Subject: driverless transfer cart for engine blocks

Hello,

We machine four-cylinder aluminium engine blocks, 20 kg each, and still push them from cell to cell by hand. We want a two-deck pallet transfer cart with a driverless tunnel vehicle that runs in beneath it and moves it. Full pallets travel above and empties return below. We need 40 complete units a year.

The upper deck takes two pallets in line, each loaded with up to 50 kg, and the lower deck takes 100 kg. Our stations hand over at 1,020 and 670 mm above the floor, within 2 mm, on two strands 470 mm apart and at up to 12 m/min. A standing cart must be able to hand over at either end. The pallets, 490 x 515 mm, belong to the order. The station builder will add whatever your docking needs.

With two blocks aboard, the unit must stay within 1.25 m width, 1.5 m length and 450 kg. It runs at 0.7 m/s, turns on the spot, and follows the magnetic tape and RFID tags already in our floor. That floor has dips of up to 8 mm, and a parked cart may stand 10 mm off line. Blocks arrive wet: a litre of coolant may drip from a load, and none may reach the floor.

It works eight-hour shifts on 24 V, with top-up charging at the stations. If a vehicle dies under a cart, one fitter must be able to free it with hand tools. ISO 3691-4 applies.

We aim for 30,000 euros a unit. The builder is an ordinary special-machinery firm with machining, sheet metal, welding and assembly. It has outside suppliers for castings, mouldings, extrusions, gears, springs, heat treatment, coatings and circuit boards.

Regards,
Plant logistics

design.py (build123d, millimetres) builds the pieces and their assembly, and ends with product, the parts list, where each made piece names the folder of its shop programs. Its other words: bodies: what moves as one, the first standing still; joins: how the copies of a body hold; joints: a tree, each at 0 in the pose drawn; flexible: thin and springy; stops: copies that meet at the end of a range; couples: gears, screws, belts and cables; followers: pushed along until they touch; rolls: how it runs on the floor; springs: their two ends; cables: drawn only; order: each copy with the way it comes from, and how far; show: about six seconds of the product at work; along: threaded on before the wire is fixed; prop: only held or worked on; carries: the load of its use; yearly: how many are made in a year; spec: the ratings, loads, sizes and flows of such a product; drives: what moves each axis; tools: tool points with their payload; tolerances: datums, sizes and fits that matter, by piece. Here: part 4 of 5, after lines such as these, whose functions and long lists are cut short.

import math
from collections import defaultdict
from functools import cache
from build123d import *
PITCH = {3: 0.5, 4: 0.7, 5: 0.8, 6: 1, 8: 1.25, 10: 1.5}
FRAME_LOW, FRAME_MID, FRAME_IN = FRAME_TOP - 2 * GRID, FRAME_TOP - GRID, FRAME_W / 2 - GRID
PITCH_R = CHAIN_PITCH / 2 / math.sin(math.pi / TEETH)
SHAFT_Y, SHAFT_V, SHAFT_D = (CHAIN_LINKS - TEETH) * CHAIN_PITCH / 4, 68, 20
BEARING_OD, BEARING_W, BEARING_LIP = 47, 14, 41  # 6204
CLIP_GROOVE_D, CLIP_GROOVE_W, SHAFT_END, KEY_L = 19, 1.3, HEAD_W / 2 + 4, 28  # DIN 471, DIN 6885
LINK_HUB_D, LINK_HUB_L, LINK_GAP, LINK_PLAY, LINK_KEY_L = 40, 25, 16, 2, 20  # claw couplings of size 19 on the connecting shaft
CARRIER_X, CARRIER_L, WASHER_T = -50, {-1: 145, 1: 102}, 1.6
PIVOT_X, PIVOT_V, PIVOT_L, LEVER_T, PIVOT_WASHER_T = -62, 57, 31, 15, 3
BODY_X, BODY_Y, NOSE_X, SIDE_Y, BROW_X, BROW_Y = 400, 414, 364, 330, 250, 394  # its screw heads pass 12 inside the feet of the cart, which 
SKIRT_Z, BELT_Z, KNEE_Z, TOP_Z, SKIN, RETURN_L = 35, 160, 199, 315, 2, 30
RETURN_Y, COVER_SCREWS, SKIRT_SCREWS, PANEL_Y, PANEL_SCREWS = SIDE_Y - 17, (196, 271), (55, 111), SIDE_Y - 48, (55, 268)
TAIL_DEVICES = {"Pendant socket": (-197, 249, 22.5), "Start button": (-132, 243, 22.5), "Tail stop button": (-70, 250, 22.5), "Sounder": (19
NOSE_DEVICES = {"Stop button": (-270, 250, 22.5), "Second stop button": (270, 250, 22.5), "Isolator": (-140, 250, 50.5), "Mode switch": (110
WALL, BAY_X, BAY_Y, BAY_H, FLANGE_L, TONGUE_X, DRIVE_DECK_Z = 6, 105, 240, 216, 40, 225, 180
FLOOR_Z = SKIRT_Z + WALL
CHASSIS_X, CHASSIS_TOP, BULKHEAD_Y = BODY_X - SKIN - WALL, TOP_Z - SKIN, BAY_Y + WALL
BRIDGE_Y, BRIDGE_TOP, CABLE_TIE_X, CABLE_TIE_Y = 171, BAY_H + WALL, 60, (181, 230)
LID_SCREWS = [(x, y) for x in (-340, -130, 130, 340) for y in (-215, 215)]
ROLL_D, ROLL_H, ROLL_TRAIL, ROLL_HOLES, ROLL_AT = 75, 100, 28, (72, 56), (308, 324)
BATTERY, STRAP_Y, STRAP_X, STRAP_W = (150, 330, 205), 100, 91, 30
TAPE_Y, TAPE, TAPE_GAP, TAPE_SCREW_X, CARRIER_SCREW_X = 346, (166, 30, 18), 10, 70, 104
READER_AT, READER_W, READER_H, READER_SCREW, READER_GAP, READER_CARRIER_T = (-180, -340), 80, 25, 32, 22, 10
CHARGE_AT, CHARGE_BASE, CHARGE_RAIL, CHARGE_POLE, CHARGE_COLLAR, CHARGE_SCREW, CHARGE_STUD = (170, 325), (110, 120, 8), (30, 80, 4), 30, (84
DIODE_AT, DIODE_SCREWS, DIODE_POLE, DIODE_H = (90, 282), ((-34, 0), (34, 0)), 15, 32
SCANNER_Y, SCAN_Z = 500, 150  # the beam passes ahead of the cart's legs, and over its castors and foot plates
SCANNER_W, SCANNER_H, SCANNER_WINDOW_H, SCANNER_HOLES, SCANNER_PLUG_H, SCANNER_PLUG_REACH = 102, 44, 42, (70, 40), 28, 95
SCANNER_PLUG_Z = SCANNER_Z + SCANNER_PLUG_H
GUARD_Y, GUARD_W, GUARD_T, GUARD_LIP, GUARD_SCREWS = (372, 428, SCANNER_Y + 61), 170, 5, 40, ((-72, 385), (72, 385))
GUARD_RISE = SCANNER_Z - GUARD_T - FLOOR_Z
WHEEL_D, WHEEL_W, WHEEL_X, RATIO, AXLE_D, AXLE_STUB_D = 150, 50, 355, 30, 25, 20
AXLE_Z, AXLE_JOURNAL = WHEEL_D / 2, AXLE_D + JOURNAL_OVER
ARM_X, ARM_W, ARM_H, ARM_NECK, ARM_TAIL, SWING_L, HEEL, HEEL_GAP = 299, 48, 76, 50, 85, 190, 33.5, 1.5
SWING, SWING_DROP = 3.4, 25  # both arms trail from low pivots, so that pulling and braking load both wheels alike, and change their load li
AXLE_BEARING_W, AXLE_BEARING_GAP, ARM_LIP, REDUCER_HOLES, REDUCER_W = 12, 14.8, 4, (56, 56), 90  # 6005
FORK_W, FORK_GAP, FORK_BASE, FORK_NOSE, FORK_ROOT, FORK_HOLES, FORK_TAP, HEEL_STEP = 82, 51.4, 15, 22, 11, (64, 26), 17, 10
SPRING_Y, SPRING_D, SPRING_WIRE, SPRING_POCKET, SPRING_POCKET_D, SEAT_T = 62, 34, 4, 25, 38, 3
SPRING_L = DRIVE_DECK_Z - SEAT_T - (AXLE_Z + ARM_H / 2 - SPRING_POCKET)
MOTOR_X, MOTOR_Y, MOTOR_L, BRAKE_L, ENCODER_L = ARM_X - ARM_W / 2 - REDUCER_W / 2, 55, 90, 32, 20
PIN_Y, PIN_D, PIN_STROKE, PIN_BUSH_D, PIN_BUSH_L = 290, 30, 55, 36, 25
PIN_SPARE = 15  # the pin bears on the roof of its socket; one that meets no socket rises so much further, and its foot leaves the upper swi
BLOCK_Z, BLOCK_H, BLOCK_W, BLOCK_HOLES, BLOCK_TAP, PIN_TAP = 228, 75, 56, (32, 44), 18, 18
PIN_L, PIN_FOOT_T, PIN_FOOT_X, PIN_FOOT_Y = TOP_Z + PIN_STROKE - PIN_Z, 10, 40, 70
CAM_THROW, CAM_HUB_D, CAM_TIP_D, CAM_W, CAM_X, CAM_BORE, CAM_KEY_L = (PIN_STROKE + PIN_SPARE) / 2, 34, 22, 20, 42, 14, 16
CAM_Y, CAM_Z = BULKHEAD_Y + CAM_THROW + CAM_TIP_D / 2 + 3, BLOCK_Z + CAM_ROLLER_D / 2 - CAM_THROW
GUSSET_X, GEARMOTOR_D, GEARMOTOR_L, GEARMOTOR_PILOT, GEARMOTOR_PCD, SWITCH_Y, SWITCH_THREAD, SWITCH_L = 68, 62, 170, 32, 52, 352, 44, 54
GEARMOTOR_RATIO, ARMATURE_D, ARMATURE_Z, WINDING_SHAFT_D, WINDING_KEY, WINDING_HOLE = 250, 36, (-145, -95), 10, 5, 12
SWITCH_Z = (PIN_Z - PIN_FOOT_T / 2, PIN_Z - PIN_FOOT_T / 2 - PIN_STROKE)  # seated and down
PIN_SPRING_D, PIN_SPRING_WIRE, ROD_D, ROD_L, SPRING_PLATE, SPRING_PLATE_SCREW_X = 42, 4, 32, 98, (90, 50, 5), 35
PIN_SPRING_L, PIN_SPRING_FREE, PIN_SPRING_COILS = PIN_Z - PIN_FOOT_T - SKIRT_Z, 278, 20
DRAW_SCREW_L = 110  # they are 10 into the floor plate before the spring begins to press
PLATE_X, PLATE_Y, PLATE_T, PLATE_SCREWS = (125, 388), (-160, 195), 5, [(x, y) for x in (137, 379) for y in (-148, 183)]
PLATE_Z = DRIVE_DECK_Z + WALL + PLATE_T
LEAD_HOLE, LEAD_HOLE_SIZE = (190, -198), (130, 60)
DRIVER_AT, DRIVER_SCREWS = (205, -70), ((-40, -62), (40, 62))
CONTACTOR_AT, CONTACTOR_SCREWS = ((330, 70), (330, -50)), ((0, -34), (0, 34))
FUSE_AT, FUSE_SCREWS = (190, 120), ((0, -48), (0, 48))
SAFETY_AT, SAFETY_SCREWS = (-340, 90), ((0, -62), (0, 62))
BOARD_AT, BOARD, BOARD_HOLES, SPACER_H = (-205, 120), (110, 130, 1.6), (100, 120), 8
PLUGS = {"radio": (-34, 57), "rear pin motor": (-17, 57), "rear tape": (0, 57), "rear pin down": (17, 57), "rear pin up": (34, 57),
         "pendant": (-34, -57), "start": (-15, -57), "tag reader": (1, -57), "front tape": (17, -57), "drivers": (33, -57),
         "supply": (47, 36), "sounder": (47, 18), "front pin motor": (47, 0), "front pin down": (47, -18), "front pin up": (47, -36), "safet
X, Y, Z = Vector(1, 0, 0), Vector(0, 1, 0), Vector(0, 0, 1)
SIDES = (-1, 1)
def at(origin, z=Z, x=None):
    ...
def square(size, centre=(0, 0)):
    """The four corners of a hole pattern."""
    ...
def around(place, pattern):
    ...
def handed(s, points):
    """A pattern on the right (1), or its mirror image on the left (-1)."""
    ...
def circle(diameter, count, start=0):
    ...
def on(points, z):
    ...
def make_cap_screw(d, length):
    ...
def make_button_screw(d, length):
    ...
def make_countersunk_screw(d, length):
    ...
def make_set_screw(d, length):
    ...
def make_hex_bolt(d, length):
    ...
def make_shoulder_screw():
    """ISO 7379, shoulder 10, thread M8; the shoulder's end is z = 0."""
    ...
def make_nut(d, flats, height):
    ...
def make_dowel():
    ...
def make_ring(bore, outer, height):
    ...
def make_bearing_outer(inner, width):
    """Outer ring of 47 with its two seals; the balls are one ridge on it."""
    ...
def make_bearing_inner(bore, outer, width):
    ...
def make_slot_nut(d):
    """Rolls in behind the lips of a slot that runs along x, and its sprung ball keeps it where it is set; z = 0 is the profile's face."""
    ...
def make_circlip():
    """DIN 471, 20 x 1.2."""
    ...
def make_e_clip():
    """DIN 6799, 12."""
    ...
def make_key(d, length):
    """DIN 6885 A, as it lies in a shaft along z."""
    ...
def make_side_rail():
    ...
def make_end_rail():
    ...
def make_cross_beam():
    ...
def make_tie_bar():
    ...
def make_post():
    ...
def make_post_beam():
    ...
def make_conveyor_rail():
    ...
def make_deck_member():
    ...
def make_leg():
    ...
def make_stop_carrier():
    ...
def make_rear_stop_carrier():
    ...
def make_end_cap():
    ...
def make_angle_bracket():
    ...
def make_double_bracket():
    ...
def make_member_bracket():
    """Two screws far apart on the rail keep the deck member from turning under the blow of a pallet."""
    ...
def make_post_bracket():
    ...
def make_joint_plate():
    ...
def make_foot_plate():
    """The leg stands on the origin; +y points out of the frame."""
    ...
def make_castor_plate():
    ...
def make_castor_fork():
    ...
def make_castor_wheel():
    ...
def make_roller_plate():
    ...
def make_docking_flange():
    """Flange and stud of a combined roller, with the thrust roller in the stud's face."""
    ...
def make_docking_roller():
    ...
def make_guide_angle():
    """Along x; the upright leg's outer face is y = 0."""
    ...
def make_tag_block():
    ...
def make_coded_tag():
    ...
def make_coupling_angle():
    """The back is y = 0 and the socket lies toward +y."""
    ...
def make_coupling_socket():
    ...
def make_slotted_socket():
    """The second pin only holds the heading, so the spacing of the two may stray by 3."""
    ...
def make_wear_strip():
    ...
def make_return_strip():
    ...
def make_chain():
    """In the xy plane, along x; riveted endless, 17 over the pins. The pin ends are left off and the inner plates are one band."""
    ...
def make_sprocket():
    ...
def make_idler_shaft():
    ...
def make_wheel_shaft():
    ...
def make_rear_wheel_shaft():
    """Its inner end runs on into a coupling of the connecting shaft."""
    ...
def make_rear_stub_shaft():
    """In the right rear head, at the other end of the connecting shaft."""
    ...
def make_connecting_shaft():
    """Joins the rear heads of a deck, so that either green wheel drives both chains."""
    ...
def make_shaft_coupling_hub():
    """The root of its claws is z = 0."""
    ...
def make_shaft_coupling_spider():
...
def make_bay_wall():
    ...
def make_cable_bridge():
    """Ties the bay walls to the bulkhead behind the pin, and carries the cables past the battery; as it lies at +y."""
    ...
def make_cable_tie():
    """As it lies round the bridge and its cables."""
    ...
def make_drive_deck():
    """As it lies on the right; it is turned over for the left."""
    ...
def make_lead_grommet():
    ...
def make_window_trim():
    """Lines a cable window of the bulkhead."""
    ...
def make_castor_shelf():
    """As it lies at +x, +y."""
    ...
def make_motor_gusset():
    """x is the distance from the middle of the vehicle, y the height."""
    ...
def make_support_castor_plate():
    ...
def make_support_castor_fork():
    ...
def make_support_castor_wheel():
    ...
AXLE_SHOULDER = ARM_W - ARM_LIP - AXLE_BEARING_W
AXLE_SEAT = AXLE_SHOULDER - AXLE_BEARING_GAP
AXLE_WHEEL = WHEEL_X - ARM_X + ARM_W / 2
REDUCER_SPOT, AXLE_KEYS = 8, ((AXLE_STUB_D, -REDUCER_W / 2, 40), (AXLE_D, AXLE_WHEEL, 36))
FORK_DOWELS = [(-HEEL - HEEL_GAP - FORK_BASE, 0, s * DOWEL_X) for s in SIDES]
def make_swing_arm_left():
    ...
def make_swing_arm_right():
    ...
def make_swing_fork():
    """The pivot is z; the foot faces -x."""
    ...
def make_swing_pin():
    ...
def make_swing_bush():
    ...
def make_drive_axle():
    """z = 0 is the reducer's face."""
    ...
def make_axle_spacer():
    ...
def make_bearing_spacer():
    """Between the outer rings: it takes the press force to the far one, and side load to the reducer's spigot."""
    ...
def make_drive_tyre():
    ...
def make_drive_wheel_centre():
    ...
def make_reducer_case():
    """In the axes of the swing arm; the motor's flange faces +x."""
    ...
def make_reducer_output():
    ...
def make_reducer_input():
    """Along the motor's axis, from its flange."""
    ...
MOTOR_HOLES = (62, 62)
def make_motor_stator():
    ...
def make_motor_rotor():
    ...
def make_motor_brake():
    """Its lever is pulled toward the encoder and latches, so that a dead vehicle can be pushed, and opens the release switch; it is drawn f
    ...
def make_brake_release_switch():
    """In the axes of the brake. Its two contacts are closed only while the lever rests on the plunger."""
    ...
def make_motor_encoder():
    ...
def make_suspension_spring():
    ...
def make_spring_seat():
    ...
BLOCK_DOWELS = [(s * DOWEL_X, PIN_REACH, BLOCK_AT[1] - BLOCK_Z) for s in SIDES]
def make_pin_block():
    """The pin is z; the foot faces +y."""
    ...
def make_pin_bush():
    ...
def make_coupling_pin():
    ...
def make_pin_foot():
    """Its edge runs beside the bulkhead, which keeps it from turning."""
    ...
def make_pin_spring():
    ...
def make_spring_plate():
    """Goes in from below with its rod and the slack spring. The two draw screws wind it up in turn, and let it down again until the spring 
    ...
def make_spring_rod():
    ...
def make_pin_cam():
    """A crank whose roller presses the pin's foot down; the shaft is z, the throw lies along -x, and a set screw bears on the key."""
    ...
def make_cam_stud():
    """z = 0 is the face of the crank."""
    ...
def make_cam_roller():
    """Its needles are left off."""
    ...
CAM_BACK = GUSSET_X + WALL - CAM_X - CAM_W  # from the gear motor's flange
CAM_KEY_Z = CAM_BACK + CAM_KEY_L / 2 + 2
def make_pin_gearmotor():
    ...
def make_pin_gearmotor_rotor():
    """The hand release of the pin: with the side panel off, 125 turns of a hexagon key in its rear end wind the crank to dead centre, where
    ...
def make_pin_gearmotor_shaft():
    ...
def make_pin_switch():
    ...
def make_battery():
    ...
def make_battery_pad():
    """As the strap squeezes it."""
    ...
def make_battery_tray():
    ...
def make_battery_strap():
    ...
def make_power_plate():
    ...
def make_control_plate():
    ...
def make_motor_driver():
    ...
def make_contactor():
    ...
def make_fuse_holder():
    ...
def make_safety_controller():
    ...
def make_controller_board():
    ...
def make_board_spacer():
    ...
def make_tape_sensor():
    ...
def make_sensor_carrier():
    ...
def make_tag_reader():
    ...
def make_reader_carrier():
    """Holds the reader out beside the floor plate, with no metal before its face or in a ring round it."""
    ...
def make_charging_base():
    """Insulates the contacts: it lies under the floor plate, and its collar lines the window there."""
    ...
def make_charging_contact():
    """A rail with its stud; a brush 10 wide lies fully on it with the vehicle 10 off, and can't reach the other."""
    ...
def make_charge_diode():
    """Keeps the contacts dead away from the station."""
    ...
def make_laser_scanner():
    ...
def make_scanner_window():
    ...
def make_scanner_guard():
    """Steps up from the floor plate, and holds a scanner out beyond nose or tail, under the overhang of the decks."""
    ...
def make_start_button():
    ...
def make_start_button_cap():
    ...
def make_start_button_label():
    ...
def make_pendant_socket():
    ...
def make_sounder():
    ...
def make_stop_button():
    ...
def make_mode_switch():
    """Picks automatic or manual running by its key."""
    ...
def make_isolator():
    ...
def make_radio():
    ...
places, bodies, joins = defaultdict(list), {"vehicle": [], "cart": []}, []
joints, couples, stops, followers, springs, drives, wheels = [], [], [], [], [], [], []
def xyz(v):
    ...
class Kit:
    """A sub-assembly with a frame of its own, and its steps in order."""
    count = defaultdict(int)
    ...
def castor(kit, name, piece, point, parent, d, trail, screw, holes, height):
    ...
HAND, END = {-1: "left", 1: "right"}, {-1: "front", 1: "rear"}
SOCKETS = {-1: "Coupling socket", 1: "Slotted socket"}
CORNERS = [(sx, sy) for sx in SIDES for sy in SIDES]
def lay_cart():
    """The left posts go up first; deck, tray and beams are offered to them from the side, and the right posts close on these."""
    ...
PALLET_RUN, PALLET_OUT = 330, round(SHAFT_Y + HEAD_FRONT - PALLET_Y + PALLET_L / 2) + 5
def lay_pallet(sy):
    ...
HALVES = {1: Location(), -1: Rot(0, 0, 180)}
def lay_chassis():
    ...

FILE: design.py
def lay_drive(vehicle, s):
    """The two drives are mirror images. The arm's frame: z outward along the axle from the reducer's face, x toward the tail."""
    hand = HAND[s]
    arm, wheel, rotor = hand + " swing arm", hand + " wheel", hand + " rotor"
    frame, up = at((s * (ARM_X - ARM_W / 2), 0, AXLE_Z), X * s, -Y), Y * -s
    module, axle, eye = Kit("drive", arm, frame), Kit("axle", wheel, frame), X * -SWING_L - up * SWING_DROP
    beam = module.put("Swing arm " + hand, Location())
    for z, way in ((0, Z), (ARM_W, -Z)):
        joins.append([module.put("Swing bush", at(eye + Z * z, way), -way, 25), beam, "press"])
    shaft, rings = axle.put("Drive axle", Location()), (("Axle bearing outer ring", arm), ("Axle bearing inner ring", wheel))
    outer, inner = axle.unit(Pos(Z * AXLE_SHOULDER), Z, 90, *rings)
    axle.put("Bearing spacer", Location(), -Z, 120, arm)
    _, second = axle.unit(Pos(Z * (AXLE_SEAT - AXLE_BEARING_W)), -Z, 110, *rings)
    joins.extend([[outer, beam, "press"], [inner, shaft, "press"], [second, shaft, "press"]])
    joins.append([axle.put("Key 6x6x40", Pos(Z * -REDUCER_W / 2), X, 10), shaft, "press"])
    module.fit(axle, -Z, 120)
    flange = at((MOTOR_Y, 0, -REDUCER_W / 2), X, -Z)
    _, output, input_ = module.unit(Location(), -Z, 90, ("Reducer case", arm), ("Reducer output", wheel), ("Reducer input", rotor, flange))
    module.screws("Cap screw M6x50", on(square(REDUCER_HOLES), ARM_W - REDUCER_SPOT), Z)
    stator, spinner, *_ = module.unit(flange, X, 40, ("Motor stator", arm), ("Motor rotor", rotor), ("Motor brake", arm, flange * Pos(Z * MOTOR_L)),
                                      ("Brake release switch", arm, flange * Pos(Z * MOTOR_L)), ("Motor encoder", arm, flange * Pos(Z * (MOTOR_L + BRAKE_L))))
    module.screws("Cap screw M5x16", [(flange * Pos(x, y, 8)).position for x, y in square(MOTOR_HOLES)], X)
    module.put("Axle spacer", Location(), travel=70, body=wheel)
    joins.append([module.put("Key 8x7x36", Pos(Z * AXLE_WHEEL), X, 10, wheel), shaft, "press"])
    _, tyre = module.unit(Pos(Z * AXLE_WHEEL), Z, 60, ("Drive wheel centre", wheel), ("Drive tyre", wheel))
    module.put("Wheel washer", Pos(Z * (AXLE_WHEEL + WHEEL_W / 2)), travel=10, body=wheel)
    module.screws("Wheel bolt M8x20, thread lock", [Z * (AXLE_WHEEL + WHEEL_W / 2 + 3)], Z, wheel)
    pivot = eye + Z * ARM_W / 2
    foot = Kit("swing fork", "vehicle", frame * Pos(pivot))
    fork = foot.put("Swing fork", Location())
    foot.dowels(fork, FORK_DOWELS, -X)
    module.fit(foot, -X, 70)
    module.put("Swing pin", Pos(pivot), travel=100, body="vehicle")
    for i in SIDES:
        module.put("E-clip", at(pivot + Z * i * (FORK_W / 2 + 0.25), Z * i, X), -X, 20, "vehicle")
    pocket, top = Vector(SPRING_Y, 0, ARM_W / 2) + up * (ARM_H / 2 - SPRING_POCKET), SPRING_L + SEAT_T
    spring = module.put("Suspension spring", at(pocket, up), travel=35)
    springs.append({"copy": spring, "from": [arm, xyz(module.point(pocket))], "to": ["vehicle", xyz(module.point(pocket + up * SPRING_L))]})
    module.put("Spring seat", at(pocket + up * top, -up), up, 30, "vehicle")
    vehicle.fit_on_dowels(module, -Y, -Z, 160)
    vehicle.screws("Cap screw M8x20, thread lock", [(s * x, BULKHEAD_Y, z) for x, z in FORK_SCREWS], Y)
    vehicle.screws("Button screw M5x16, thread lock", [module.point(pocket + up * (top + WALL))], Z)
    module.hinge(arm, "vehicle", pivot, Z * -s, range=[-SWING, SWING])  # it hangs out when the wheel meets a dip
    module.hinge(wheel, arm, Z * AXLE_WHEEL, -Z * s)
    module.hinge(rotor, arm, flange.position, X)
    stops.extend({"joint": arm, "at": i * SWING, "between": [beam, fork]} for i in SIDES)
    couples.append({"follows": rotor, "drive": wheel, "ratio": RATIO * s, "between": [input_, output], "unit": True})
    # Each wheel bears 600 N; its brake gives 200 N at the tyre, which does not lock it on a floor with a friction of 0.4
    drives.append({"joint": wheel, "by": [stator, spinner], "rated": 34, "peak": 68, "speed": 535, "brake": True})
    wheels.append([wheel, tyre])


def lay_coupling(vehicle, sy):
    """Laid out as at -y, and turned half round for +y."""
    pin, cam, turned = END[sy] + " pin", END[sy] + " cam", HALVES[-sy]
    world = lambda *p: (turned * Pos(*p)).position
    face = GUSSET_X + WALL
    for z in SWITCH_Z:
        vehicle.put("Pin switch", turned * at((PIN_FOOT_X + 2, -SWITCH_Y, z), X), travel=35)
        vehicle.put("Nut M12", turned * at((face, -SWITCH_Y, z), X), travel=45)
    flange = turned * at((face, -CAM_Y, CAM_Z), -X, -Z)
    case, shaft, rotor = vehicle.unit(flange, world(X), 40, ("Pin gearmotor", "vehicle"), ("Pin gearmotor shaft", cam), ("Pin gearmotor rotor", cam + " rotor"))
    vehicle.screws("Button screw M5x16, thread lock", [(flange * Pos(x, y, WALL)).position for x, y in circle(GEARMOTOR_PCD, 4, 45)], world(-X))
    joins.append([vehicle.put("Key 5x5x16", flange * Pos(Z * CAM_KEY_Z), -Z, 10, cam), shaft, "press"])
    crank, tip = Kit("crank", cam, flange * Pos(Z * CAM_BACK)), Vector(-CAM_THROW, 0, CAM_W)
    crank.put("Pin cam", Location())
    _, roller = crank.unit(Pos(tip), Z, 25, ("Cam stud, thread lock", cam), ("Cam roller", cam + " roller"))
    vehicle.fit(crank, world(-X), 25)
    vehicle.screws("Set screw M4x8, thread lock", [crank.point((CAM_HUB_D / 2, 0, CAM_W / 2))], -Z, cam)
    unit, low = Kit("pin unit", "vehicle", turned * Pos(0, -PIN_Y, BLOCK_Z)), -PIN_SPARE - PIN_FOOT_T
    block = unit.put("Pin block", Location())
    unit.dowels(block, BLOCK_DOWELS, Y)
    for z, way in ((0, -Z), (BLOCK_H - PIN_BUSH_L, Z)):
        joins.append([unit.put("Pin bush", Pos(Z * z), way, 30), block, "press"])
    bolt = unit.put("Coupling pin", Pos(Z * -PIN_SPARE), Z, 85, pin)
    foot = unit.put("Pin foot", Pos(Z * -PIN_SPARE), -Z, 20, pin)
    unit.put("Pilot washer", at(Z * low, -Z), travel=10, body=pin)
    unit.screws("Cap screw M8x25, thread lock", [Z * (low - 3)], -Z, pin)
    vehicle.fit_on_dowels(unit, world(-Y), world(-X), 70)
    vehicle.screws("Cap screw M8x20, thread lock", [world(x, -BAY_Y, z) for x, z in BLOCK_SCREWS], world(Y), spare=45)
    rod = Kit("pin spring", "vehicle", turned * Pos(0, -PIN_Y, SKIRT_Z))
    rod.put("Spring plate", Location())
    rod.put("Spring rod", Location(), travel=10)
    rod.screws("Button screw M5x16, thread lock", [Z * -SPRING_PLATE[2]], -Z)
    spring = rod.put("Pin spring", Location(), travel=ROD_L + 5)
    springs.append({"copy": spring, "from": ["vehicle", xyz(rod.frame.position)], "to": [pin, xyz(rod.point(Z * PIN_SPRING_L))]})
    vehicle.fit(rod, -Z, PIN_SPRING_FREE)
    vehicle.screws("Draw screw M6x110, thread lock", [rod.point((i * SPRING_PLATE_SCREW_X, 0, -SPRING_PLATE[2])) for i in SIDES], -Z)
    joints.append({"name": pin, "type": "slide", "on": "vehicle", "moves": pin, "at": xyz(unit.point(Z * BLOCK_H / 2)), "axis": [0, 0, 1], "range": [-PIN_STROKE, 0]})
    stops.append({"joint": pin, "at": 0, "between": [bolt, SOCKETS[sy] + "-1"]})
    vehicle.hinge(cam, "vehicle", flange.position, world(-X))  # the roller goes down on the side of the bulkhead, where it is nearer to the pin
    vehicle.hinge(cam + " rotor", "vehicle", (flange * Pos(Z * ARMATURE_Z[1])).position, world(-X))
    couples.append({"follows": cam + " rotor", "drive": cam, "ratio": GEARMOTOR_RATIO, "between": [rotor, shaft], "unit": True})
    crank.hinge(cam + " roller", cam, tip + Z * 6, Z)
    # The spring gives 260 N with the pin seated and 390 N with it down; with the pin cocked in its bushes that asks 14 N m of the crank greased, and 17 dry
    followers.append({"joint": pin, "between": [foot, roller], "toward": 1})
    drives.append({"joint": cam, "by": [case, shaft], "rated": 20, "peak": 30, "speed": 72})


def lay_electrics(vehicle):
    for s, piece, units in ((1, "Power plate", [("Contactor", p, CONTACTOR_SCREWS) for p in CONTACTOR_AT] + [("Fuse holder", FUSE_AT, FUSE_SCREWS)]), (-1, "Control plate", [("Safety controller", SAFETY_AT, SAFETY_SCREWS)])):
        panel = Kit(piece.lower(), "vehicle", Pos(Z * PLATE_Z))
        panel.put(piece, Location())
        for name, place, pattern in [("Motor driver", *handed(s, [DRIVER_AT]), DRIVER_SCREWS), *units]:
            panel.put(name, Pos(*place), travel=20)
            panel.screws("Cap screw M4x8, nylon patch", on(around(place, pattern), 4), Z)
        if s < 0:
            for p in square(BOARD_HOLES, BOARD_AT):
                panel.put("Board spacer", Pos(*p), travel=10, batch=True)
            panel.put("Controller board", Pos(*BOARD_AT, SPACER_H), travel=20)
            panel.screws("Cap screw M3x6, nylon patch", on(square(BOARD_HOLES, BOARD_AT), SPACER_H + BOARD[2]), Z)
        vehicle.put("Lead grommet", Pos(s * LEAD_HOLE[0], LEAD_HOLE[1], DRIVE_DECK_Z), travel=15)
        for i in SIDES:
            vehicle.put("Window trim", HALVES[s] * at((0, i * (BAY_Y + WALL / 2) + WALL / 2, 0), -Y, X), Y * s * -i, 15)
        vehicle.fit(panel, Z, 135)
        vehicle.screws("Button screw M5x10, nylon patch", on(handed(s, PLATE_SCREWS), PLATE_Z), Z)
        sensor = Kit("tape sensor", "vehicle", Pos(0, s * TAPE_Y, FLOOR_Z))
        sensor.put("Sensor carrier", Location())
        sensor.put("Tape sensor", Location(), -Z, 20)
        sensor.screws("Button screw M4x10, nylon patch", [(i * TAPE_SCREW_X, 0, 3) for i in SIDES], Z)
        vehicle.fit(sensor, Z, 25)
        vehicle.screws("Black screw M5x8, thread lock", [sensor.point((i * CARRIER_SCREW_X, 0, 3)) for i in SIDES], Z)
    reader = Kit("tag reader", "vehicle", Pos(*READER_AT, SKIRT_Z))
    reader.put("Reader carrier", Location())
    reader.put("Tag reader", Location(), travel=20)
    reader.screws("Cap screw M5x35", on(READER_SCREWS, READER_H), Z)
    vehicle.fit(reader, -Z, 45)
    vehicle.screws("Countersunk screw M5x16, thread lock", on(around(READER_AT, READER_CARRIER_SCREWS), SKIRT_Z - READER_CARRIER_T), -Z)
    collector = Pos(*CHARGE_AT, SKIRT_Z)
    vehicle.unit(collector, -Z, 35, ("Charging base", None), *[("Charging contact", None, collector * Pos(X * s * CHARGE_POLE)) for s in SIDES])
    vehicle.screws("Countersunk screw M5x16, thread lock", on(around(CHARGE_AT, CHARGE_SCREWS), SKIRT_Z - CHARGE_BASE[2]), -Z)
    vehicle.put("Charge diode", Pos(*DIODE_AT, FLOOR_Z), travel=20)
    vehicle.screws("Cap screw M4x8, nylon patch", on(around(DIODE_AT, DIODE_SCREWS), FLOOR_Z + 4), Z)
    shelf = Pos(0, SCANNER_Y, GUARD_RISE + GUARD_T)
    for s in SIDES:  # one at the tail, one at the nose
        scanner = Kit("scanner", "vehicle", HALVES[s] * Pos(Z * FLOOR_Z))
        scanner.put("Scanner guard", Location())
        scanner.unit(shelf, Z, 50, ("Laser scanner", None), ("Scanner window", None, shelf * Pos(Z * SCANNER_H)))
        scanner.screws("Button screw M5x12, thread lock", on(square(SCANNER_HOLES, (0, SCANNER_Y + 20)), GUARD_RISE), -Z)
        vehicle.fit(scanner, Y * s, 70)
        vehicle.screws("Hex bolt M6x12, thread lock", [(s * x, s * y, FLOOR_Z + GUARD_T) for x, y in GUARD_SCREWS], Z)
    vehicle.put("Battery tray", Pos(Z * FLOOR_Z), travel=280)
    vehicle.put("Battery", Pos(Z * (FLOOR_Z + SKIN)), travel=280)
    for s in SIDES:
        strap = Kit("battery strap", "vehicle", vehicle.frame * Pos(0, s * STRAP_Y, FLOOR_Z + SKIN))
        bow = strap.put("Battery strap", at((0, 0, 0), Z, Y))
        joins.append([strap.put("Battery pad", Pos(Z * BATTERY[2]), -Z, 30), bow, "glue"])  # by its own adhesive back
        vehicle.fit(strap, Z, 280)
    vehicle.screws("Button screw M5x10, nylon patch", on(STRAP_SCREWS, FLOOR_Z + 2 * SKIN), Z)
    for s, bridge in zip(SIDES, ("Cable bridge-1", "Cable bridge-2")):
        ties = [vehicle.copy("Cable tie", HALVES[s] * Pos(i * CABLE_TIE_X, 0, BAY_H)) for i in SIDES]
        vehicle.steps.append({"put": ties, "in_place": "tied"})
        joins.extend([tie, bridge, "tie"] for tie in ties)


def lay_covers(vehicle):
    for sy, end, devices in ((-1, "Tail", TAIL_DEVICES), (1, "Nose", NOSE_DEVICES)):
        cover = Kit("cover", "vehicle", HALVES[-sy])
        cover.put(end + " cover", Location())
        for name, (x, z, d) in devices.items():
            place, piece = on_slope(x, z), name.replace("Second s", "S").replace("Tail s", "S")
            out = (place * Pos(Z)).position - place.position
            cover.unit(place, out, 50, *[(piece + part, None) for part in (("", " cap", " label") if piece == "Start button" else ("",))])
            cover.put(f"Ring nut M{int(d)}", place * at(Z * -SKIN, -Z), travel=45)
        vehicle.put("End skirt", HALVES[-sy], Z, TOP_Z)  # skirt and cover drop in behind the scanner
        vehicle.fit(cover, Z, TOP_Z - BELT_Z)
    for s in SIDES:
        vehicle.put("Side panel", at((s * (BODY_X - SKIN), 0, 0), X * s, Y * s), travel=20)
        vehicle.screws("Black screw M5x8, thread lock", [(s * BODY_X, y, z) for y, z in PANEL_HOLES + [(i * RETURN_Y, z) for i in SIDES for z in COVER_SCREWS + SKIRT_SCREWS]], X * s)
    vehicle.put("Lid", Pos(Z * CHASSIS_TOP), travel=70)
    vehicle.screws("Black screw M5x8, thread lock", on(LID_SCREWS, TOP_Z), Z)


def lay_vehicle():
    vehicle = Kit("vehicle", "vehicle")
    vehicle.fit(lay_chassis())
    for s in SIDES:
        lay_drive(vehicle, s)
    for sx, sy in CORNERS:
        castor(vehicle, f"{END[sy]} {HAND[sx]} support", "Support castor", (sx * ROLL_AT[0], sy * ROLL_AT[1], 0), "vehicle", ROLL_D, ROLL_TRAIL, "Hex bolt M6x10, thread lock", ROLL_HOLES, ROLL_H)
    for s in SIDES:
        lay_coupling(vehicle, s)
    lay_electrics(vehicle)
    lay_covers(vehicle)
    return vehicle


whole = lay_vehicle()
joints.append({"name": "coupling", "type": "slide", "on": "vehicle", "moves": "cart", "at": [0, -PIN_Y, FRAME_LOW], "axis": [0, 0, 1], "range": [0, 10], "lifts_off": True})
whole.fit(lay_cart(), Z, TOP_Z + PIN_STROKE + 10)
for side_ in SIDES:
    whole.fit(lay_pallet(side_), Z, 30)


def placed(piece, shape):
    return [place * shape for place in places[piece]]


if __name__ == "__main__":
    assembly = Compound(children=[
        *placed("Side rail", make_side_rail()),  # Side rail
        *placed("End rail", make_end_rail()),  # End rail
        *placed("Cross beam", make_cross_beam()),  # Cross beam
        *placed("Tie bar", make_tie_bar()),  # Tie bar
        *placed("Leg", make_leg()),  # Leg
        *placed("Post", make_post()),  # Post
        *placed("Post beam", make_post_beam()),  # Post beam
        *placed("Conveyor rail", make_conveyor_rail()),  # Conveyor rail
        *placed("Deck member", make_deck_member()),  # Deck member
        *placed("Stop carrier", make_stop_carrier()),  # Stop carrier
        *placed("Rear stop carrier", make_rear_stop_carrier()),  # Rear stop carrier
        *placed("Angle bracket", make_angle_bracket()),  # Angle bracket
        *placed("Double bracket", make_double_bracket()),  # Double bracket
        *placed("Member bracket", make_member_bracket()),  # Member bracket
        *placed("Post bracket", make_post_bracket()),  # Post bracket
        *placed("Joint plate", make_joint_plate()),  # Joint plate
        *placed("Foot plate", make_foot_plate()),  # Foot plate
        *placed("Roller plate", make_roller_plate()),  # Roller plate
        *placed("Guide angle", make_guide_angle()),  # Guide angle
        *placed("Tag block", make_tag_block()),  # Tag block
        *placed("Coupling angle", make_coupling_angle()),  # Coupling angle
        *placed("Coupling socket", make_coupling_socket()),  # Coupling socket
        *placed("Slotted socket", make_slotted_socket()),  # Slotted socket
        *placed("Wear strip", make_wear_strip()),  # Wear strip
        *placed("Return strip", make_return_strip()),  # Return strip
        *placed("Sprocket", make_sprocket()),  # Sprocket
        *placed("Idler shaft", make_idler_shaft()),  # Idler shaft
        *placed("Wheel shaft", make_wheel_shaft()),  # Wheel shaft
        *placed("Rear wheel shaft", make_rear_wheel_shaft()),  # Rear wheel shaft
        *placed("Rear stub shaft", make_rear_stub_shaft()),  # Rear stub shaft
        *placed("Connecting shaft", make_connecting_shaft()),  # Connecting shaft
        *placed("Wheel spacer", make_wheel_spacer()),  # Wheel spacer
        *placed("Head plate right", make_head_plate_right()),  # Head plate right
        *placed("Head plate left", make_head_plate_left()),  # Head plate left
        *placed("Head cover", make_head_cover()),  # Head cover
        *placed("Tensioner block", make_tensioner_block()),  # Tensioner block
        *placed("Upper tray", make_upper_tray()),  # Upper tray
        *placed("Lower tray", make_lower_tray()),  # Lower tray
        *placed("Stop plate", make_stop_plate()),  # Stop plate
        *placed("Stop clamp", make_stop_clamp()),  # Stop clamp
        *placed("Stop lever", make_stop_lever()),  # Stop lever
        *placed("Rear stop lever", make_rear_stop_lever()),  # Rear stop lever
        *placed("Stop pivot", make_stop_pivot()),  # Stop pivot
        *placed("Stop pin", make_stop_pin()),  # Stop pin
        *placed("Spring post", make_spring_post()),  # Spring post
        *placed("Stop bush", make_stop_bush()),  # Stop bush
        *placed("Stop roller", make_stop_roller()),  # Stop roller
        *placed("Stop spring", make_stop_spring()),  # Stop spring
        *placed("Reflector bracket", make_reflector_bracket()),  # Reflector bracket
        *placed("Pallet plate", make_pallet_plate()),  # Pallet plate
        *placed("Pallet skid", make_pallet_skid()),  # Pallet skid
        *placed("Pallet striker", make_pallet_striker()),  # Pallet striker
        *placed("Support pin", make_support_pin()),  # Support pin
        *placed("Check pin", make_check_pin()),  # Check pin
        *placed("Guide post", make_guide_post()),  # Guide post
        *placed("Tag plate", make_tag_plate()),  # Tag plate
        *placed("Pallet flag", make_pallet_flag()),  # Pallet flag
        *placed("Tail cover", make_tail_cover()),  # Tail cover
        *placed("Nose cover", make_nose_cover()),  # Nose cover
        *placed("End skirt", make_end_skirt()),  # End skirt
        *placed("Side panel", make_side_panel()),  # Side panel
        *placed("Lid", make_lid()),  # Lid
        *placed("Floor plate", make_floor_plate()),  # Floor plate
        *placed("Bulkhead", make_bulkhead()),  # Bulkhead
        *placed("Side wall", make_side_wall()),  # Side wall
        *placed("Bay wall", make_bay_wall()),  # Bay wall
        *placed("Cable bridge", make_cable_bridge()),  # Cable bridge
        *placed("Drive deck", make_drive_deck()),  # Drive deck
        *placed("Castor shelf", make_castor_shelf()),  # Castor shelf
        *placed("Motor gusset", make_motor_gusset()),  # Motor gusset
        *placed("Swing arm left", make_swing_arm_left()),  # Swing arm left
        *placed("Swing arm right", make_swing_arm_right()),  # Swing arm right
        *placed("Swing fork", make_swing_fork()),  # Swing fork
        *placed("Swing pin", make_swing_pin()),  # Swing pin
        *placed("Swing bush", make_swing_bush()),  # Swing bush
        *placed("Drive axle", make_drive_axle()),  # Drive axle
        *placed("Axle spacer", make_axle_spacer()),  # Axle spacer
        *placed("Bearing spacer", make_bearing_spacer()),  # Bearing spacer
        *placed("Suspension spring", make_suspension_spring()),  # Suspension spring
        *placed("Spring seat", make_spring_seat()),  # Spring seat
        *placed("Pin block", make_pin_block()),  # Pin block
        *placed("Pin bush", make_pin_bush()),  # Pin bush
        *placed("Coupling pin", make_coupling_pin()),  # Coupling pin
        *placed("Pin foot", make_pin_foot()),  # Pin foot
        *placed("Pin spring", make_pin_spring()),  # Pin spring
        *placed("Spring plate", make_spring_plate()),  # Spring plate
        *placed("Spring rod", make_spring_rod()),  # Spring rod
        *placed("Pin cam", make_pin_cam()),  # Pin cam
        *placed("Battery tray", make_battery_tray()),  # Battery tray
        *placed("Battery strap", make_battery_strap()),  # Battery strap
        *placed("Power plate", make_power_plate()),  # Power plate
        *placed("Control plate", make_control_plate()),  # Control plate
        *placed("Sensor carrier", make_sensor_carrier()),  # Sensor carrier
        *placed("Reader carrier", make_reader_carrier()),  # Reader carrier
        *placed("Scanner guard", make_scanner_guard()),  # Scanner guard
        *placed("Controller board", make_controller_board()),  # Controller board
        *placed("End cap", make_end_cap()),  # End cap
        *placed("Slot nut M8", make_slot_nut(8)),  # Slot nut M8
        *placed("Slot nut M6", make_slot_nut(6)),  # Slot nut M6
        *placed("Castor plate", make_castor_plate()),  # Castor plate
        *placed("Support castor plate", make_support_castor_plate()),  # Support castor plate
        *placed("Castor fork", make_castor_fork()),  # Castor fork
        *placed("Support castor fork", make_support_castor_fork()),  # Support castor fork
        *placed("Castor wheel", make_castor_wheel()),  # Castor wheel
        *placed("Support castor wheel", make_support_castor_wheel()),  # Support castor wheel
        *placed("Docking flange", make_docking_flange()),  # Docking flange
        *placed("Docking roller", make_docking_roller()),  # Docking roller
        *placed("Coded tag", make_coded_tag()),  # Coded tag
        *placed("Reflector", make_reflector()),  # Reflector
        *placed("Chain", make_chain()),  # Chain
        *placed("Shaft coupling hub", make_shaft_coupling_hub()),  # Shaft coupling hub
        *placed("Shaft coupling spider", make_shaft_coupling_spider()),  # Shaft coupling spider
        *placed("Green wheel centre", make_green_wheel_centre()),  # Green wheel centre
        *placed("Green tyre", make_green_tyre()),  # Green tyre
        *placed("Drive wheel centre", make_drive_wheel_centre()),  # Drive wheel centre
        *placed("Drive tyre", make_drive_tyre()),  # Drive tyre
        *placed("Head bearing outer ring", make_bearing_outer(28.6, BEARING_W)),  # Head bearing outer ring
        *placed("Head bearing inner ring", make_bearing_inner(SHAFT_D, 28.6, BEARING_W)),  # Head bearing inner ring
        *placed("Axle bearing outer ring", make_bearing_outer(32, AXLE_BEARING_W)),  # Axle bearing outer ring
        *placed("Axle bearing inner ring", make_bearing_inner(AXLE_D, 32, AXLE_BEARING_W)),  # Axle bearing inner ring
        *placed("Circlip", make_circlip()),  # Circlip

        *placed("E-clip", make_e_clip()),  # E-clip
        *placed("Key 6x6x20", make_key(SHAFT_D, LINK_KEY_L)),  # Key 6x6x20
        *placed("Key 6x6x28", make_key(20, KEY_L)),  # Key 6x6x28
        *placed("Key 6x6x40", make_key(20, 40)),  # Key 6x6x40
        *placed("Key 8x7x36", make_key(25, 36)),  # Key 8x7x36
        *placed("Key 5x5x16", make_key(CAM_BORE, CAM_KEY_L)),  # Key 5x5x16
        *placed("Dowel 6x16", make_dowel()),  # Dowel 6x16
        *placed("Wheel washer", make_ring(8.4, 32, 3)),  # Wheel washer
        *placed("Pilot washer", make_ring(8.4, 32, 3)),  # Pilot washer
        *placed("Washer M10", make_ring(10.5, 20, 2)),  # Washer M10
        *placed("Nut M4", make_nut(4, 7, 3.2)),  # Nut M4
        *placed("Nut M5", make_nut(5, 8, 4.7)),  # Nut M5
        *placed("Nut M8", make_nut(8, 13, 6.8)),  # Nut M8
        *placed("Nut M12", make_nut(12, 18, 6)),  # Nut M12
        *placed("Ring nut M22", make_nut(22, 28, 6)),  # Ring nut M22
        *placed("Ring nut M50", make_nut(50, 60, 6)),  # Ring nut M50
        *placed("Pivot washer", make_ring(8.4, 21, PIVOT_WASHER_T)),  # Pivot washer
        *placed("Shoulder screw, thread lock", make_shoulder_screw()),  # Shoulder screw, thread lock
        *placed("Engine block", make_engine_block()),  # Engine block
        *placed("Main bearing cap", make_main_bearing_cap()),  # Main bearing cap
        *placed("Reducer case", make_reducer_case()),  # Reducer case
        *placed("Reducer output", make_reducer_output()),  # Reducer output
        *placed("Reducer input", make_reducer_input()),  # Reducer input
        *placed("Motor stator", make_motor_stator()),  # Motor stator
        *placed("Motor rotor", make_motor_rotor()),  # Motor rotor
        *placed("Motor brake", make_motor_brake()),  # Motor brake
        *placed("Brake release switch", make_brake_release_switch()),  # Brake release switch
        *placed("Motor encoder", make_motor_encoder()),  # Motor encoder
        *placed("Pin gearmotor", make_pin_gearmotor()),  # Pin gearmotor
        *placed("Pin gearmotor shaft", make_pin_gearmotor_shaft()),  # Pin gearmotor shaft
        *placed("Pin gearmotor rotor", make_pin_gearmotor_rotor()),  # Pin gearmotor rotor
        *placed("Cam stud, thread lock", make_cam_stud()),  # Cam stud, thread lock
        *placed("Cam roller", make_cam_roller()),  # Cam roller
        *placed("Pin switch", make_pin_switch()),  # Pin switch
        *placed("Battery", make_battery()),  # Battery
        *placed("Motor driver", make_motor_driver()),  # Motor driver
        *placed("Contactor", make_contactor()),  # Contactor
        *placed("Fuse holder", make_fuse_holder()),  # Fuse holder
        *placed("Safety controller", make_safety_controller()),  # Safety controller
        *placed("Board spacer", make_board_spacer()),  # Board spacer
        *placed("Tape sensor", make_tape_sensor()),  # Tape sensor
        *placed("Tag reader", make_tag_reader()),  # Tag reader
        *placed("Charging base", make_charging_base()),  # Charging base
        *placed("Charging contact", make_charging_contact()),  # Charging contact
        *placed("Laser scanner", make_laser_scanner()),  # Laser scanner
        *placed("Scanner window", make_scanner_window()),  # Scanner window
        *placed("Start button", make_start_button()),  # Start button
        *placed("Start button cap", make_start_button_cap()),  # Start button cap
        *placed("Start button label", make_start_button_label()),  # Start button label
        *placed("Pendant socket", make_pendant_socket()),  # Pendant socket
        *placed("Sounder", make_sounder()),  # Sounder
        *placed("Stop button", make_stop_button()),  # Stop button
        *placed("Mode switch", make_mode_switch()),  # Mode switch
        *placed("Isolator", make_isolator()),  # Isolator
        *placed("Radio", make_radio()),  # Radio
        *placed("Washer M8", make_ring(8.4, 16, WASHER_T)),  # Washer M8
        *placed("Washer M6", make_ring(6.4, 12, WASHER_T)),  # Washer M6
        *placed("Battery pad", make_battery_pad()),  # Battery pad
        *placed("Window trim", make_window_trim()),  # Window trim
        *placed("Cable tie", make_cable_tie()),  # Cable tie
        *placed("Charge diode", make_charge_diode()),  # Charge diode
        *placed("Lead grommet", make_lead_grommet()),  # Lead grommet
        *placed("Cap screw M6x50", make_cap_screw(6, 50)),  # Cap screw M6x50
        *placed("Cap screw M5x16", make_cap_screw(5, 16)),  # Cap screw M5x16
        *placed("Wheel bolt M8x20, thread lock", make_hex_bolt(8, 20)),  # Wheel bolt M8x20, thread lock
        *placed("Countersunk screw M5x16, thread lock", make_countersunk_screw(5, 16)),  # Countersunk screw M5x16, thread lock
        *placed("Cap screw M8x20, thread lock", make_cap_screw(8, 20)),  # Cap screw M8x20, thread lock
        *placed("Hex bolt M6x10, thread lock", make_hex_bolt(6, 10)),  # Hex bolt M6x10, thread lock
        *placed("Hex bolt M6x12, thread lock", make_hex_bolt(6, 12)),  # Hex bolt M6x12, thread lock
        *placed("Draw screw M6x110, thread lock", make_hex_bolt(6, DRAW_SCREW_L)),  # Draw screw M6x110, thread lock
        *placed("Hex bolt M6x16, thread lock", make_hex_bolt(6, 16)),  # Hex bolt M6x16, thread lock
        *placed("Button screw M5x12, thread lock", make_button_screw(5, 12)),  # Button screw M5x12, thread lock
        *placed("Cap screw M8x25, thread lock", make_cap_screw(8, 25)),  # Cap screw M8x25, thread lock
        *placed("Cap screw M4x8, nylon patch", make_cap_screw(4, 8)),  # Cap screw M4x8, nylon patch
        *placed("Button screw M5x10, nylon patch", make_button_screw(5, 10)),  # Button screw M5x10, nylon patch
        *placed("Button screw M4x10, nylon patch", make_button_screw(4, 10)),  # Button screw M4x10, nylon patch
        *placed("Cap screw M3x6, nylon patch", make_cap_screw(3, 6)),  # Cap screw M3x6, nylon patch
        *placed("Cap screw M5x35", make_cap_screw(5, 35)),  # Cap screw M5x35
        *placed("Black screw M5x8, thread lock", make_button_screw(5, 8)),  # Black screw M5x8, thread lock
        *placed("Cap screw M8x20", make_cap_screw(8, 20)),  # Cap screw M8x20
        *placed("Countersunk screw M10x30", make_countersunk_screw(10, 30)),  # Countersunk screw M10x30
        *placed("Hex bolt M8x16, thread lock", make_hex_bolt(8, 16)),  # Hex bolt M8x16, thread lock
        *placed("Cap screw M8x16", make_cap_screw(8, 16)),  # Cap screw M8x16
        *placed("Hex bolt M8x20", make_hex_bolt(8, 20)),  # Hex bolt M8x20
        *placed("Cap screw M6x16", make_cap_screw(6, 16)),  # Cap screw M6x16
        *placed("Button screw M8x16", make_button_screw(8, 16)),  # Button screw M8x16
        *placed("Cap screw M6x14, thread lock", make_cap_screw(6, 14)),  # Cap screw M6x14, thread lock
        *placed("Cap screw M8x35", make_cap_screw(8, 35)),  # Cap screw M8x35
        *placed("Cap screw M4x20, nylon patch", make_cap_screw(4, 20)),  # Cap screw M4x20, nylon patch
        *placed("Set screw M5x20, thread lock", make_set_screw(5, 20)),  # Set screw M5x20, thread lock
        *placed("Set screw M5x8, thread lock", make_set_screw(5, 8)),  # Set screw M5x8, thread lock
        *placed("Set screw M4x8, thread lock", make_set_screw(4, 8)),  # Set screw M4x8, thread lock
        *placed("Cap screw M8x45, thread lock", make_cap_screw(8, 45)),  # Cap screw M8x45, thread lock
        *placed("Cap screw M10x55", make_cap_screw(10, 55)),  # Cap screw M10x55
        *placed("Hex bolt M5x30", make_hex_bolt(5, 30)),  # Hex bolt M5x30
        *placed("Cap screw M6x22", make_cap_screw(6, 22)),  # Cap screw M6x22
        *placed("Button screw M8x12, thread lock", make_button_screw(8, 12)),  # Button screw M8x12, thread lock
        *placed("Black screw M4x16, nylon patch", make_button_screw(4, 16)),  # Black screw M4x16, nylon patch
        *placed("Countersunk screw M5x20, thread lock", make_countersunk_screw(5, 20)),  # Countersunk screw M5x20, thread lock
        *placed("Countersunk screw M8x25, thread lock", make_countersunk_screw(8, 25)),  # Countersunk screw M8x25, thread lock
        *placed("Countersunk screw M8x30, thread lock", make_countersunk_screw(8, 30)),  # Countersunk screw M8x30, thread lock
        *placed("Button screw M5x16, thread lock", make_button_screw(5, 16)),  # Button screw M5x16, thread lock
    ])

EXTRUDED, ALUMINIUM, S235, DC01, STAINLESS = "aluminium 6063-T6", "aluminium 6061-T6", "mild steel S235", "steel DC01", "stainless steel 304"
C45, TURNING, SPRING, BRONZE, ACETAL = "steel C45", "free-cutting steel 11SMnPb30", "spring steel", "phosphor bronze", "acetal (POM)"
ANODISED, ZINC, BRIGHT, BLACK, YELLOW, CHARCOAL = "anodised aluminium", "zinc steel", "steel", "black plastic", "#e6dc3c paint", "#25262b paint"
CASTOR, SUPPORT_CASTOR = "swivel castor 100 mm with foot guard, 200 kg", "swivel castor 75 mm, 120 kg"
GREEN_WHEEL, DRIVE_WHEEL = "polyurethane wheel 160 x 50, keyed bore 20 H7", "polyurethane drive wheel 150 x 50, 93 Shore A, keyed bore 25 H7"
DOCKING_ROLLER = "combined radial and axial roller 72 mm on a flange"
SHAFT_COUPLING = "flexible claw coupling size 19, 17 N m, keyed bores 20 H7"
MOTOR = "brushless servo motor 24 V 400 W 3000 rpm 1.27 N m, with 0.5 N m spring-applied brake, latching hand release with monitoring switch, and 1000 pulse encoder"
REDUCER = "right-angle hypoid reducer 30:1, hollow shaft 20"
GEARMOTOR = "DC planetary gear motor 24 V 45 W 12 rpm 20 N m, 250:1, with Hall encoder, suppression capacitors and a rear shaft for winding by hand"
CAM_ROLLER, COLLECTOR = "needle cam roller KR 19 with M8 stud", "two-pole charging collector 60 A"
SCANNER, START_BUTTON = "safety laser scanner 24 V 4 W", "lit push button 22 mm with label holder"
ENGINE = "four-cylinder engine block with its bearing caps"


def made(name, material, finish, **more):
    return {name: {"folder": name.lower().replace(" ", "_"), "material": material, "finish": finish, **more}}


def tapped(d, mouths, way, depth, pitch=None):
    return [{"male": False, "d": d, "pitch": pitch or PITCH[d], "from": xyz(mouth), "to": xyz(Vector(mouth) + way * depth)} for mouth in mouths]


def stud(d, to, pitch=None):
    return [{"male": True, "d": d, "pitch": pitch or PITCH[d], "from": [0, 0, 0], "to": [0, 0, to]}]


def lead(d, colour, *way, body="vehicle"):
    """A cable in the vehicle by its corners, which are rounded to four diameters."""
    way = [Vector(p) for p in way]
    runs = [(b - a).normalized() for a, b in zip(way, way[1:])]
    points = [(way[0], runs[0])]
    for corner, u, v in zip(way[1:], runs, runs[1:]):
        cut = 4 * d * math.tan(math.radians(u.get_angle(v)) / 2)
        points += [(corner - u * cut, u), (corner + v * cut, v)]
    return {"d": d, "finish": colour + " plastic", "through": [[body, xyz(p), xyz(u)] for p, u in points + [(way[-1], runs[-1])]]}


def level(z, start, *corners, end=None):
    """Up from a terminal to the height z, through the corners, and down to another terminal."""
    return [start, (*start[:2], z), *on(corners, z), *([(*end[:2], z), end] if end else [])]


def plug(name, dy=0):
    return (BOARD_AT[0] + PLUGS[name][0], BOARD_AT[1] + PLUGS[name][1] + dy, PLATE_Z + SPACER_H + BOARD[2])


def behind(name, depth, run, dx=0, dz=0):
    """The last corner and the end of a cable that comes to the back of a panel device."""
    turned, (x, z, _) = (HALVES[1], TAIL_DEVICES[name]) if name in TAIL_DEVICES else (HALVES[-1], NOSE_DEVICES[name])
    return [(turned * on_slope(x, z) * Pos(dx, dz, -d)).position for d in (depth + run, depth)]


def driver(s, x, side=1):
    return (s * (DRIVER_AT[0] + x), DRIVER_AT[1] + side * 44, PLATE_Z + 42)


def safety(x, side):
    return (SAFETY_AT[0] + x, SAFETY_AT[1] + side * 46, PLATE_Z + 60)


def pole(s, dx=0, dy=0):
    return (s * 45 + dx, 140 + dy, FLOOR_Z + SKIN + BATTERY[2] + 12)


def contactor(k, side, dx=0, dy=0, dz=0):
    return (CONTACTOR_AT[k][0] + dx, CONTACTOR_AT[k][1] + side * 14 + dy, PLATE_Z + 62 + dz)


def coil(k, out=0):
    return (CONTACTOR_AT[k][0] - 34 - out, CONTACTOR_AT[k][1], PLATE_Z + 30)


def fuse(dx, dy, z):
    return (FUSE_AT[0] + dx, FUSE_AT[1] + dy, PLATE_Z + z)


def pin_switch(sy, k, x):
    """Down from the way over the gear motor."""
    return [(-sy * x, sy * SWITCH_Y, z) for z in (HIGH_WAY, SWITCH_Z[k])] + [(-sy * (PIN_FOOT_X + 2 + SWITCH_L), sy * SWITCH_Y, SWITCH_Z[k])]


PIN_LEAD_Y = CAM_Y - 16  # beside the way of the winding key


def pin_motor(sy, z):
    tail = GUSSET_X + WALL + GEARMOTOR_L
    return [(-sy * x, sy * PIN_LEAD_Y, height) for x, height in ((tail + 20, z), (tail + 20, CAM_Z), (tail, CAM_Z))]


def tape(sy):
    return [(-45, sy * TAPE_Y, z) for z in (110, FLOOR_Z + 14)]


def bridged(d, y, *xs):
    """Along a cable bridge."""
    return [(x, y, BRIDGE_TOP + d / 2) for x in xs]


def diode(s):
    return (DIODE_AT[0] + s * DIODE_POLE, DIODE_AT[1], FLOOR_Z + DIODE_H)


def contact(s):
    return (CHARGE_AT[0] + s * CHARGE_POLE, CHARGE_AT[1], SKIRT_Z + CHARGE_STUD)


def drive_lead(s, d, colour, x, inboard, along):
    """From the driver in a free loop through the deck to a socket on the sprung motor."""
    start, socket_ = Vector(driver(s, x, -1)), (s * (MOTOR_X - inboard), -MOTOR_Y - along, AXLE_Z)
    points = (("vehicle", start, Z), ("vehicle", start + (Z - Y) * 4 * d, -Y), ("vehicle", start + Z * 4 * d - Y * 38, -Y), (HAND[s] + " swing arm", socket_, Y))
    return {"d": d, "finish": colour + " plastic", "through": [[body, xyz(p), xyz(u)] for body, p, u in points]}


def brake_lead(s, *way):
    """From the safety controller over the driver, and in a free loop through the deck to the socket for the brake's coil and release switch."""
    x, y, z = driver(s, -12, -1)
    cable = lead(5, "yellow", *way, (x, *way[-1][1:]), (x, y, z + 16), (x, y - 38, z + 16))
    cable["through"].append([HAND[s] + " swing arm", xyz((s * (MOTOR_X - 41), -MOTOR_Y - MOTOR_L - 28, AXLE_Z)), xyz(Y)])
    return cable


def release_lead(s):
    """From the release switch over the brake to its socket."""
    y = -MOTOR_Y - MOTOR_L
    return lead(3, "yellow", *level(AXLE_Z + 44, (s * (MOTOR_X + 47), y - 10, AXLE_Z + 5), end=(s * (MOTOR_X - 41), y - 18, AXLE_Z + 7)), body=HAND[s] + " swing arm")


# Supply
#   24 V traction, 40 A (80 A peak): battery 25.6 V 60 Ah - 60 A fuse - isolator - contactors 1 and 2 in series - a lead from the last stud to each driver; 10 and 6 mm2
#   24 V pin motors, 4 A: the same stud - 7.5 A fuse - the motor rail of the controller board; 1 mm2
#   24 V charge, 40 A: charging contacts - diode - battery side of the isolator - 60 A fuse - battery; 6 mm2
#   24 V control, 2.7 A: isolator - 5 A fuse - controller board, and from there the sensors, the radio, and the safety controller with coils and brakes; 1 mm2
#   5 V, 1 A and 3.3 V, 0.3 A: converter and regulator on the controller board
# Drivers and inputs
#   wheel motors (20 A, 40 A peak) and their encoders: the driver on their deck, each by a loop through the deck
#   brakes (0.5 A): a two-pole output of the safety controller each, and no other source; their release switches come back in the same lead to two-channel inputs
#   safe torque off of each driver: a two-channel output of the safety controller, by a lead of its own
#   contactors: outputs of the safety controller, which reads their mirror contacts
#   pin motors (2 A) with their Hall encoders, sounder, start lamp: low-side switches and inputs of the controller board, a lead to each plug
#   four pin switches, start button, the pendant's four ways: inputs of the controller board, a lead to each plug
#   drivers, two tape sensors, tag reader, radio: CAN bus of the controller board, with 24 V in the same lead
#   three stop buttons, both scanners, mode switch, the pendant's stop and enabling switch: two-channel inputs of the safety controller; a link in the pendant's plug tells that it is there
#   board to safety controller: START, both pins DOWN, and the requests ENTER and DOCK; back to the board: SAFE, WARN_FAR, WARN_NEAR and MANUAL
# Safety controller
#   a stop button or the protective field cuts both brake coils, takes the torque off and opens both contactors, whatever board and drivers do
#   so does an open release switch: with a brake lever latched, or its lead broken, the vehicle does not start in either mode
#   automatic: the pendant's channels are not read, and a pendant that is plugged in is a stop
#   manual: it moves under 0.3 m/s, and only with the pendant plugged in, its stop closed and its enabling switch held; a change of mode stops it until START
#   the unit docks nose first, and reverses only to back out of a station, 1.5 m at most, under 0.3 m/s, with the sounder on and the tail scanner's field clear
# Fields of the nose scanner: the safety controller picks them by four lines in the scanner's lead, and reads both wheels' encoders from the drivers
#   towing, unless both pins are down: 1300 wide, from 65 ahead of the cart's legs to 600 ahead of its green wheels; running light, with both down: 1000 wide
#   entering: 700 wide, which leaves 80 a side to the legs for the scanner's 65 and a cart that stands 10 off; entering and docking only on request and under 0.3 m/s
#   two warning fields, 1800 and 900 ahead, take WARN_FAR and WARN_NEAR low: the motors slow to 0.3 m/s in 0.55 m, then halt in 0.15 m, and the brakes close at rest
# Field of the tail scanner, which counts while both wheels run backward: 1300 wide, from 65 behind the cart's legs to 600 behind its green wheels
# Coupling: the board drives only with both pins down, or with both cranks at the top and both upper switches on
#   a pin that meets no socket overshoots its switch by 15, and one under the cart's frame stops 20 or more short of it
LOW_WAY, HIGH_WAY, TOP_WAY = BRIDGE_TOP + 2, 256, 298
cables = [
    lead(7, "red", *level(300, pole(1), end=fuse(0, -26, 36))),
    lead(7, "red", *level(262, fuse(0, 26, 36), (190, 255)), *behind("Isolator", 30, 60, -14)),
    lead(7, "red", *behind("Isolator", 30, 100, 14)[::-1], (300, 277, 228), (300, 185, 228), *level(284, contactor(0, 1), (330, 140))[::-1]),
    lead(7, "red", *level(282, contactor(0, -1), end=contactor(1, 1))),
    lead(7, "red", *level(284, contactor(1, -1, dy=-4), end=driver(1, 38))),
    lead(6, "red", *level(300, contactor(1, -1, dy=4), (250, 40), (250, 212), (160, 212)), *bridged(6, 212, 90, -112), *level(296, driver(-1, 12), (-217, 212), (-160, 212))[::-1]),
    lead(6, "black", *level(288, pole(-1, 4, -3), end=driver(1, -4))),
    lead(6, "black", *level(288, pole(-1, -4, -3), end=driver(-1, -12))),
    lead(6, "red", *level(105, contact(-1), end=diode(1))),
    lead(6, "red", *level(125, diode(-1)), (145, 335, 170), *behind("Isolator", 30, 42, -5, -16)),
    lead(6, "black", *level(110, contact(1)), (140, 260, 150), (140, 260, 245), (140, 212, 245), (60, 190, 262), *level(290, pole(-1, 0, 5), (0, 185))[::-1]),
    lead(3, "red", contactor(0, 1, -5, dz=-6), (270, 84, 247), fuse(60, 15, 15), fuse(16, 15, 15)),
    lead(3, "red", contactor(1, -1, -5, dz=-6), (284, -64, 247), (284, 20, 247), fuse(60, -15, 15), fuse(16, -15, 15)),
    lead(3, "red", fuse(-16, -15, 15), fuse(-40, -15, 15), *bridged(3, FUSE_AT[1] - 15, 104), *bridged(3, 185, 104, -130), *level(BRIDGE_TOP + 1.5, plug("supply"), (-130, 156))[::-1]),
    lead(3, "red", fuse(-16, 15, 15), fuse(-40, 15, 15), *bridged(3, FUSE_AT[1] + 15, 110), *bridged(3, 189, 110), *level(BRIDGE_TOP + 1.5, plug("supply", 4), (-158, 189))[::-1]),
    lead(3, "black", (-54, 140, 254), (-90, 140, 254), *level(254, plug("supply", -4), (-125, 152))[::-1]),
    lead(4, "yellow", coil(0), coil(0, 21), *bridged(4, 16, 275, 130), *bridged(4, 202, 130, -112), *level(282, safety(-10, -1), (-350, 202), (-155, 202))[::-1]),
    lead(4, "yellow", coil(1), coil(1, 26), *bridged(4, 8, 270, 123), *bridged(4, 195, 123, -112), *level(282, safety(10, -1), (-330, 195), (-155, 195))[::-1]),
    lead(4, "yellow", *level(272, safety(13, 1), (-327, 225), (-155, 225)), *bridged(4, 225, -112, 210), *on([(270, 225), (350, 225), (350, 300)], 272), *behind("Stop button", 42, 24)),
    lead(4, "yellow", *level(272, safety(-13, 1), (-353, 295)), *behind("Second stop button", 42, 24)),
    lead(4, "yellow", *level(272, safety(-25, -1), (-365, -270), (-300, -330)), *behind("Pendant socket", 26, 44, 5)),
    lead(4, "yellow", *level(268, safety(-17, -1), (-357, -270), (-70, -270)), *behind("Tail stop button", 42, 24)),
    lead(6, "yellow", *level(276, safety(0, -1), (-340, -258)), (-340, -258, 140), *on([(-120, -285), (-120, -375), (0, -375), (0, SCANNER_PLUG_REACH - SCANNER_Y)], SCANNER_PLUG_Z)),
    lead(6, "yellow", *level(276, safety(0, 1), (-340, 274)), (-340, 274, 140), *on([(-120, 285), (-70, 325), (0, 325), (0, SCANNER_Y - SCANNER_PLUG_REACH)], SCANNER_PLUG_Z)),
    lead(4, "yellow", *level(272, safety(-25, 1), (-365, 262)), *on([(-365, 305), (-110, 305)], TOP_WAY), *behind("Mode switch", 42, 26)),
    lead(4, "yellow", *level(282, safety(26, 0), end=driver(-1, 41))),
    lead(4, "yellow", *level(TOP_WAY, safety(-26, 0), (-366, -224), (-160, -224)), *bridged(4, -224, -112, 145), (145, -60, LOW_WAY), *level(252, driver(1, -22), (183, 30), (145, 30))[::-1]),
    brake_lead(-1, *level(TOP_WAY, safety(0, 0), (-340, -55))),
    brake_lead(1, *level(TOP_WAY, safety(-18, 0), (-358, -218), (-160, -218)), *bridged(5, -218, -112, 135), *bridged(5, -130, 135), (135, -55, 262)),
    *[release_lead(s) for s in SIDES],
    lead(6, "grey", *level(276, plug("safety"), end=safety(25, 1))),
    lead(4, "green", *level(272, driver(-1, 26), end=safety(26, -1))),
    lead(4, "green", *level(250, driver(1, 22), (227, 150)), *bridged(4, 219, 227, -112), *level(290, safety(18, -1), (-322, 219), (-160, 219))[::-1]),
    lead(4, "violet", *level(254, plug("drivers"), end=driver(-1, -30))),
    lead(4, "violet", *level(255, driver(-1, -40), (-103, -26)), (-103, -150, LOW_WAY), *bridged(4, -188, -103, 105), (105, -150, LOW_WAY), *level(255, driver(1, -40), (105, -26))[::-1]),
    lead(4, "violet", *level(HIGH_WAY, plug("radio"), (-239, 335)), *behind("Radio", 24, 26)),
    lead(4, "violet", *level(HIGH_WAY, plug("rear tape"), (-205, 334)), (-205, 334, 110), *tape(1)),
    lead(4, "violet", *level(LOW_WAY, plug("front tape"), (-188, 14), (-265, 14), (-265, -268), (-100, -268)), (-100, -268, 130), *tape(-1)),
    lead(4, "violet", *level(LOW_WAY, plug("tag reader"), (-204, 22), (-274, 22), (-274, -300), (READER_AT[0], -300)), (READER_AT[0], -300, 170), *[(*READER_AT, z) for z in (110, SKIRT_Z + READER_H + 12)]),
    lead(4, "grey", *level(LOW_WAY, plug("start"), (-220, 29), (-283, 29), (-283, -322)), *behind("Start button", 42, 40)),
    lead(4, "grey", *level(240, plug("pendant"), (-292, 20), (-292, -345)), *behind("Pendant socket", 26, 30, -5)),
    lead(4, "grey", *level(LOW_WAY, plug("sounder"), (-110, 138), (-110, -194), (80, -194)), *on([(130, -194), (160, -194), (160, -310)], 266), *behind("Sounder", 24, 26)),
    lead(4, "grey", *level(LOW_WAY, plug("front pin motor"), (-117, 120), (-117, -200), (80, -200)), *on([(120, -200), (152, -200), (152, -PIN_LEAD_Y)], HIGH_WAY), *pin_motor(-1, HIGH_WAY)),
    lead(4, "grey", *level(LOW_WAY, plug("front pin down"), (-124, 102), (-124, -206), (75, -206)), *on([(115, -206), (144, -206)], HIGH_WAY), *pin_switch(-1, 1, 144)),
    lead(4, "grey", *level(LOW_WAY, plug("front pin up"), (-131, 60), (-131, -212), (72, -212)), *on([(110, -212), (136, -212)], HIGH_WAY), *pin_switch(-1, 0, 136)),
    lead(4, "grey", *level(247, plug("rear pin motor"), (-222, PIN_LEAD_Y)), *pin_motor(1, 247)),
    lead(4, "grey", *level(HIGH_WAY, plug("rear pin down")), *pin_switch(1, 1, 188)),
    lead(4, "grey", *level(HIGH_WAY, plug("rear pin up")), *pin_switch(1, 0, 171)),
    *[drive_lead(s, 8, "orange", -27, 53, MOTOR_L - 6) for s in SIDES],
    *[drive_lead(s, 5, "green", 0, 31, MOTOR_L + BRAKE_L + 16) for s in SIDES],
]

FEED = round(math.degrees(PALLET_RUN / PITCH_R))


def transfer(share):
    """The station ahead of the nose turns one green wheel of each deck: the rear pallet runs out above, while the lower strands draw in."""
    return {"rear pallet": share * PALLET_RUN, "upper rear shaft": -share * FEED, "lower rear shaft": share * FEED}
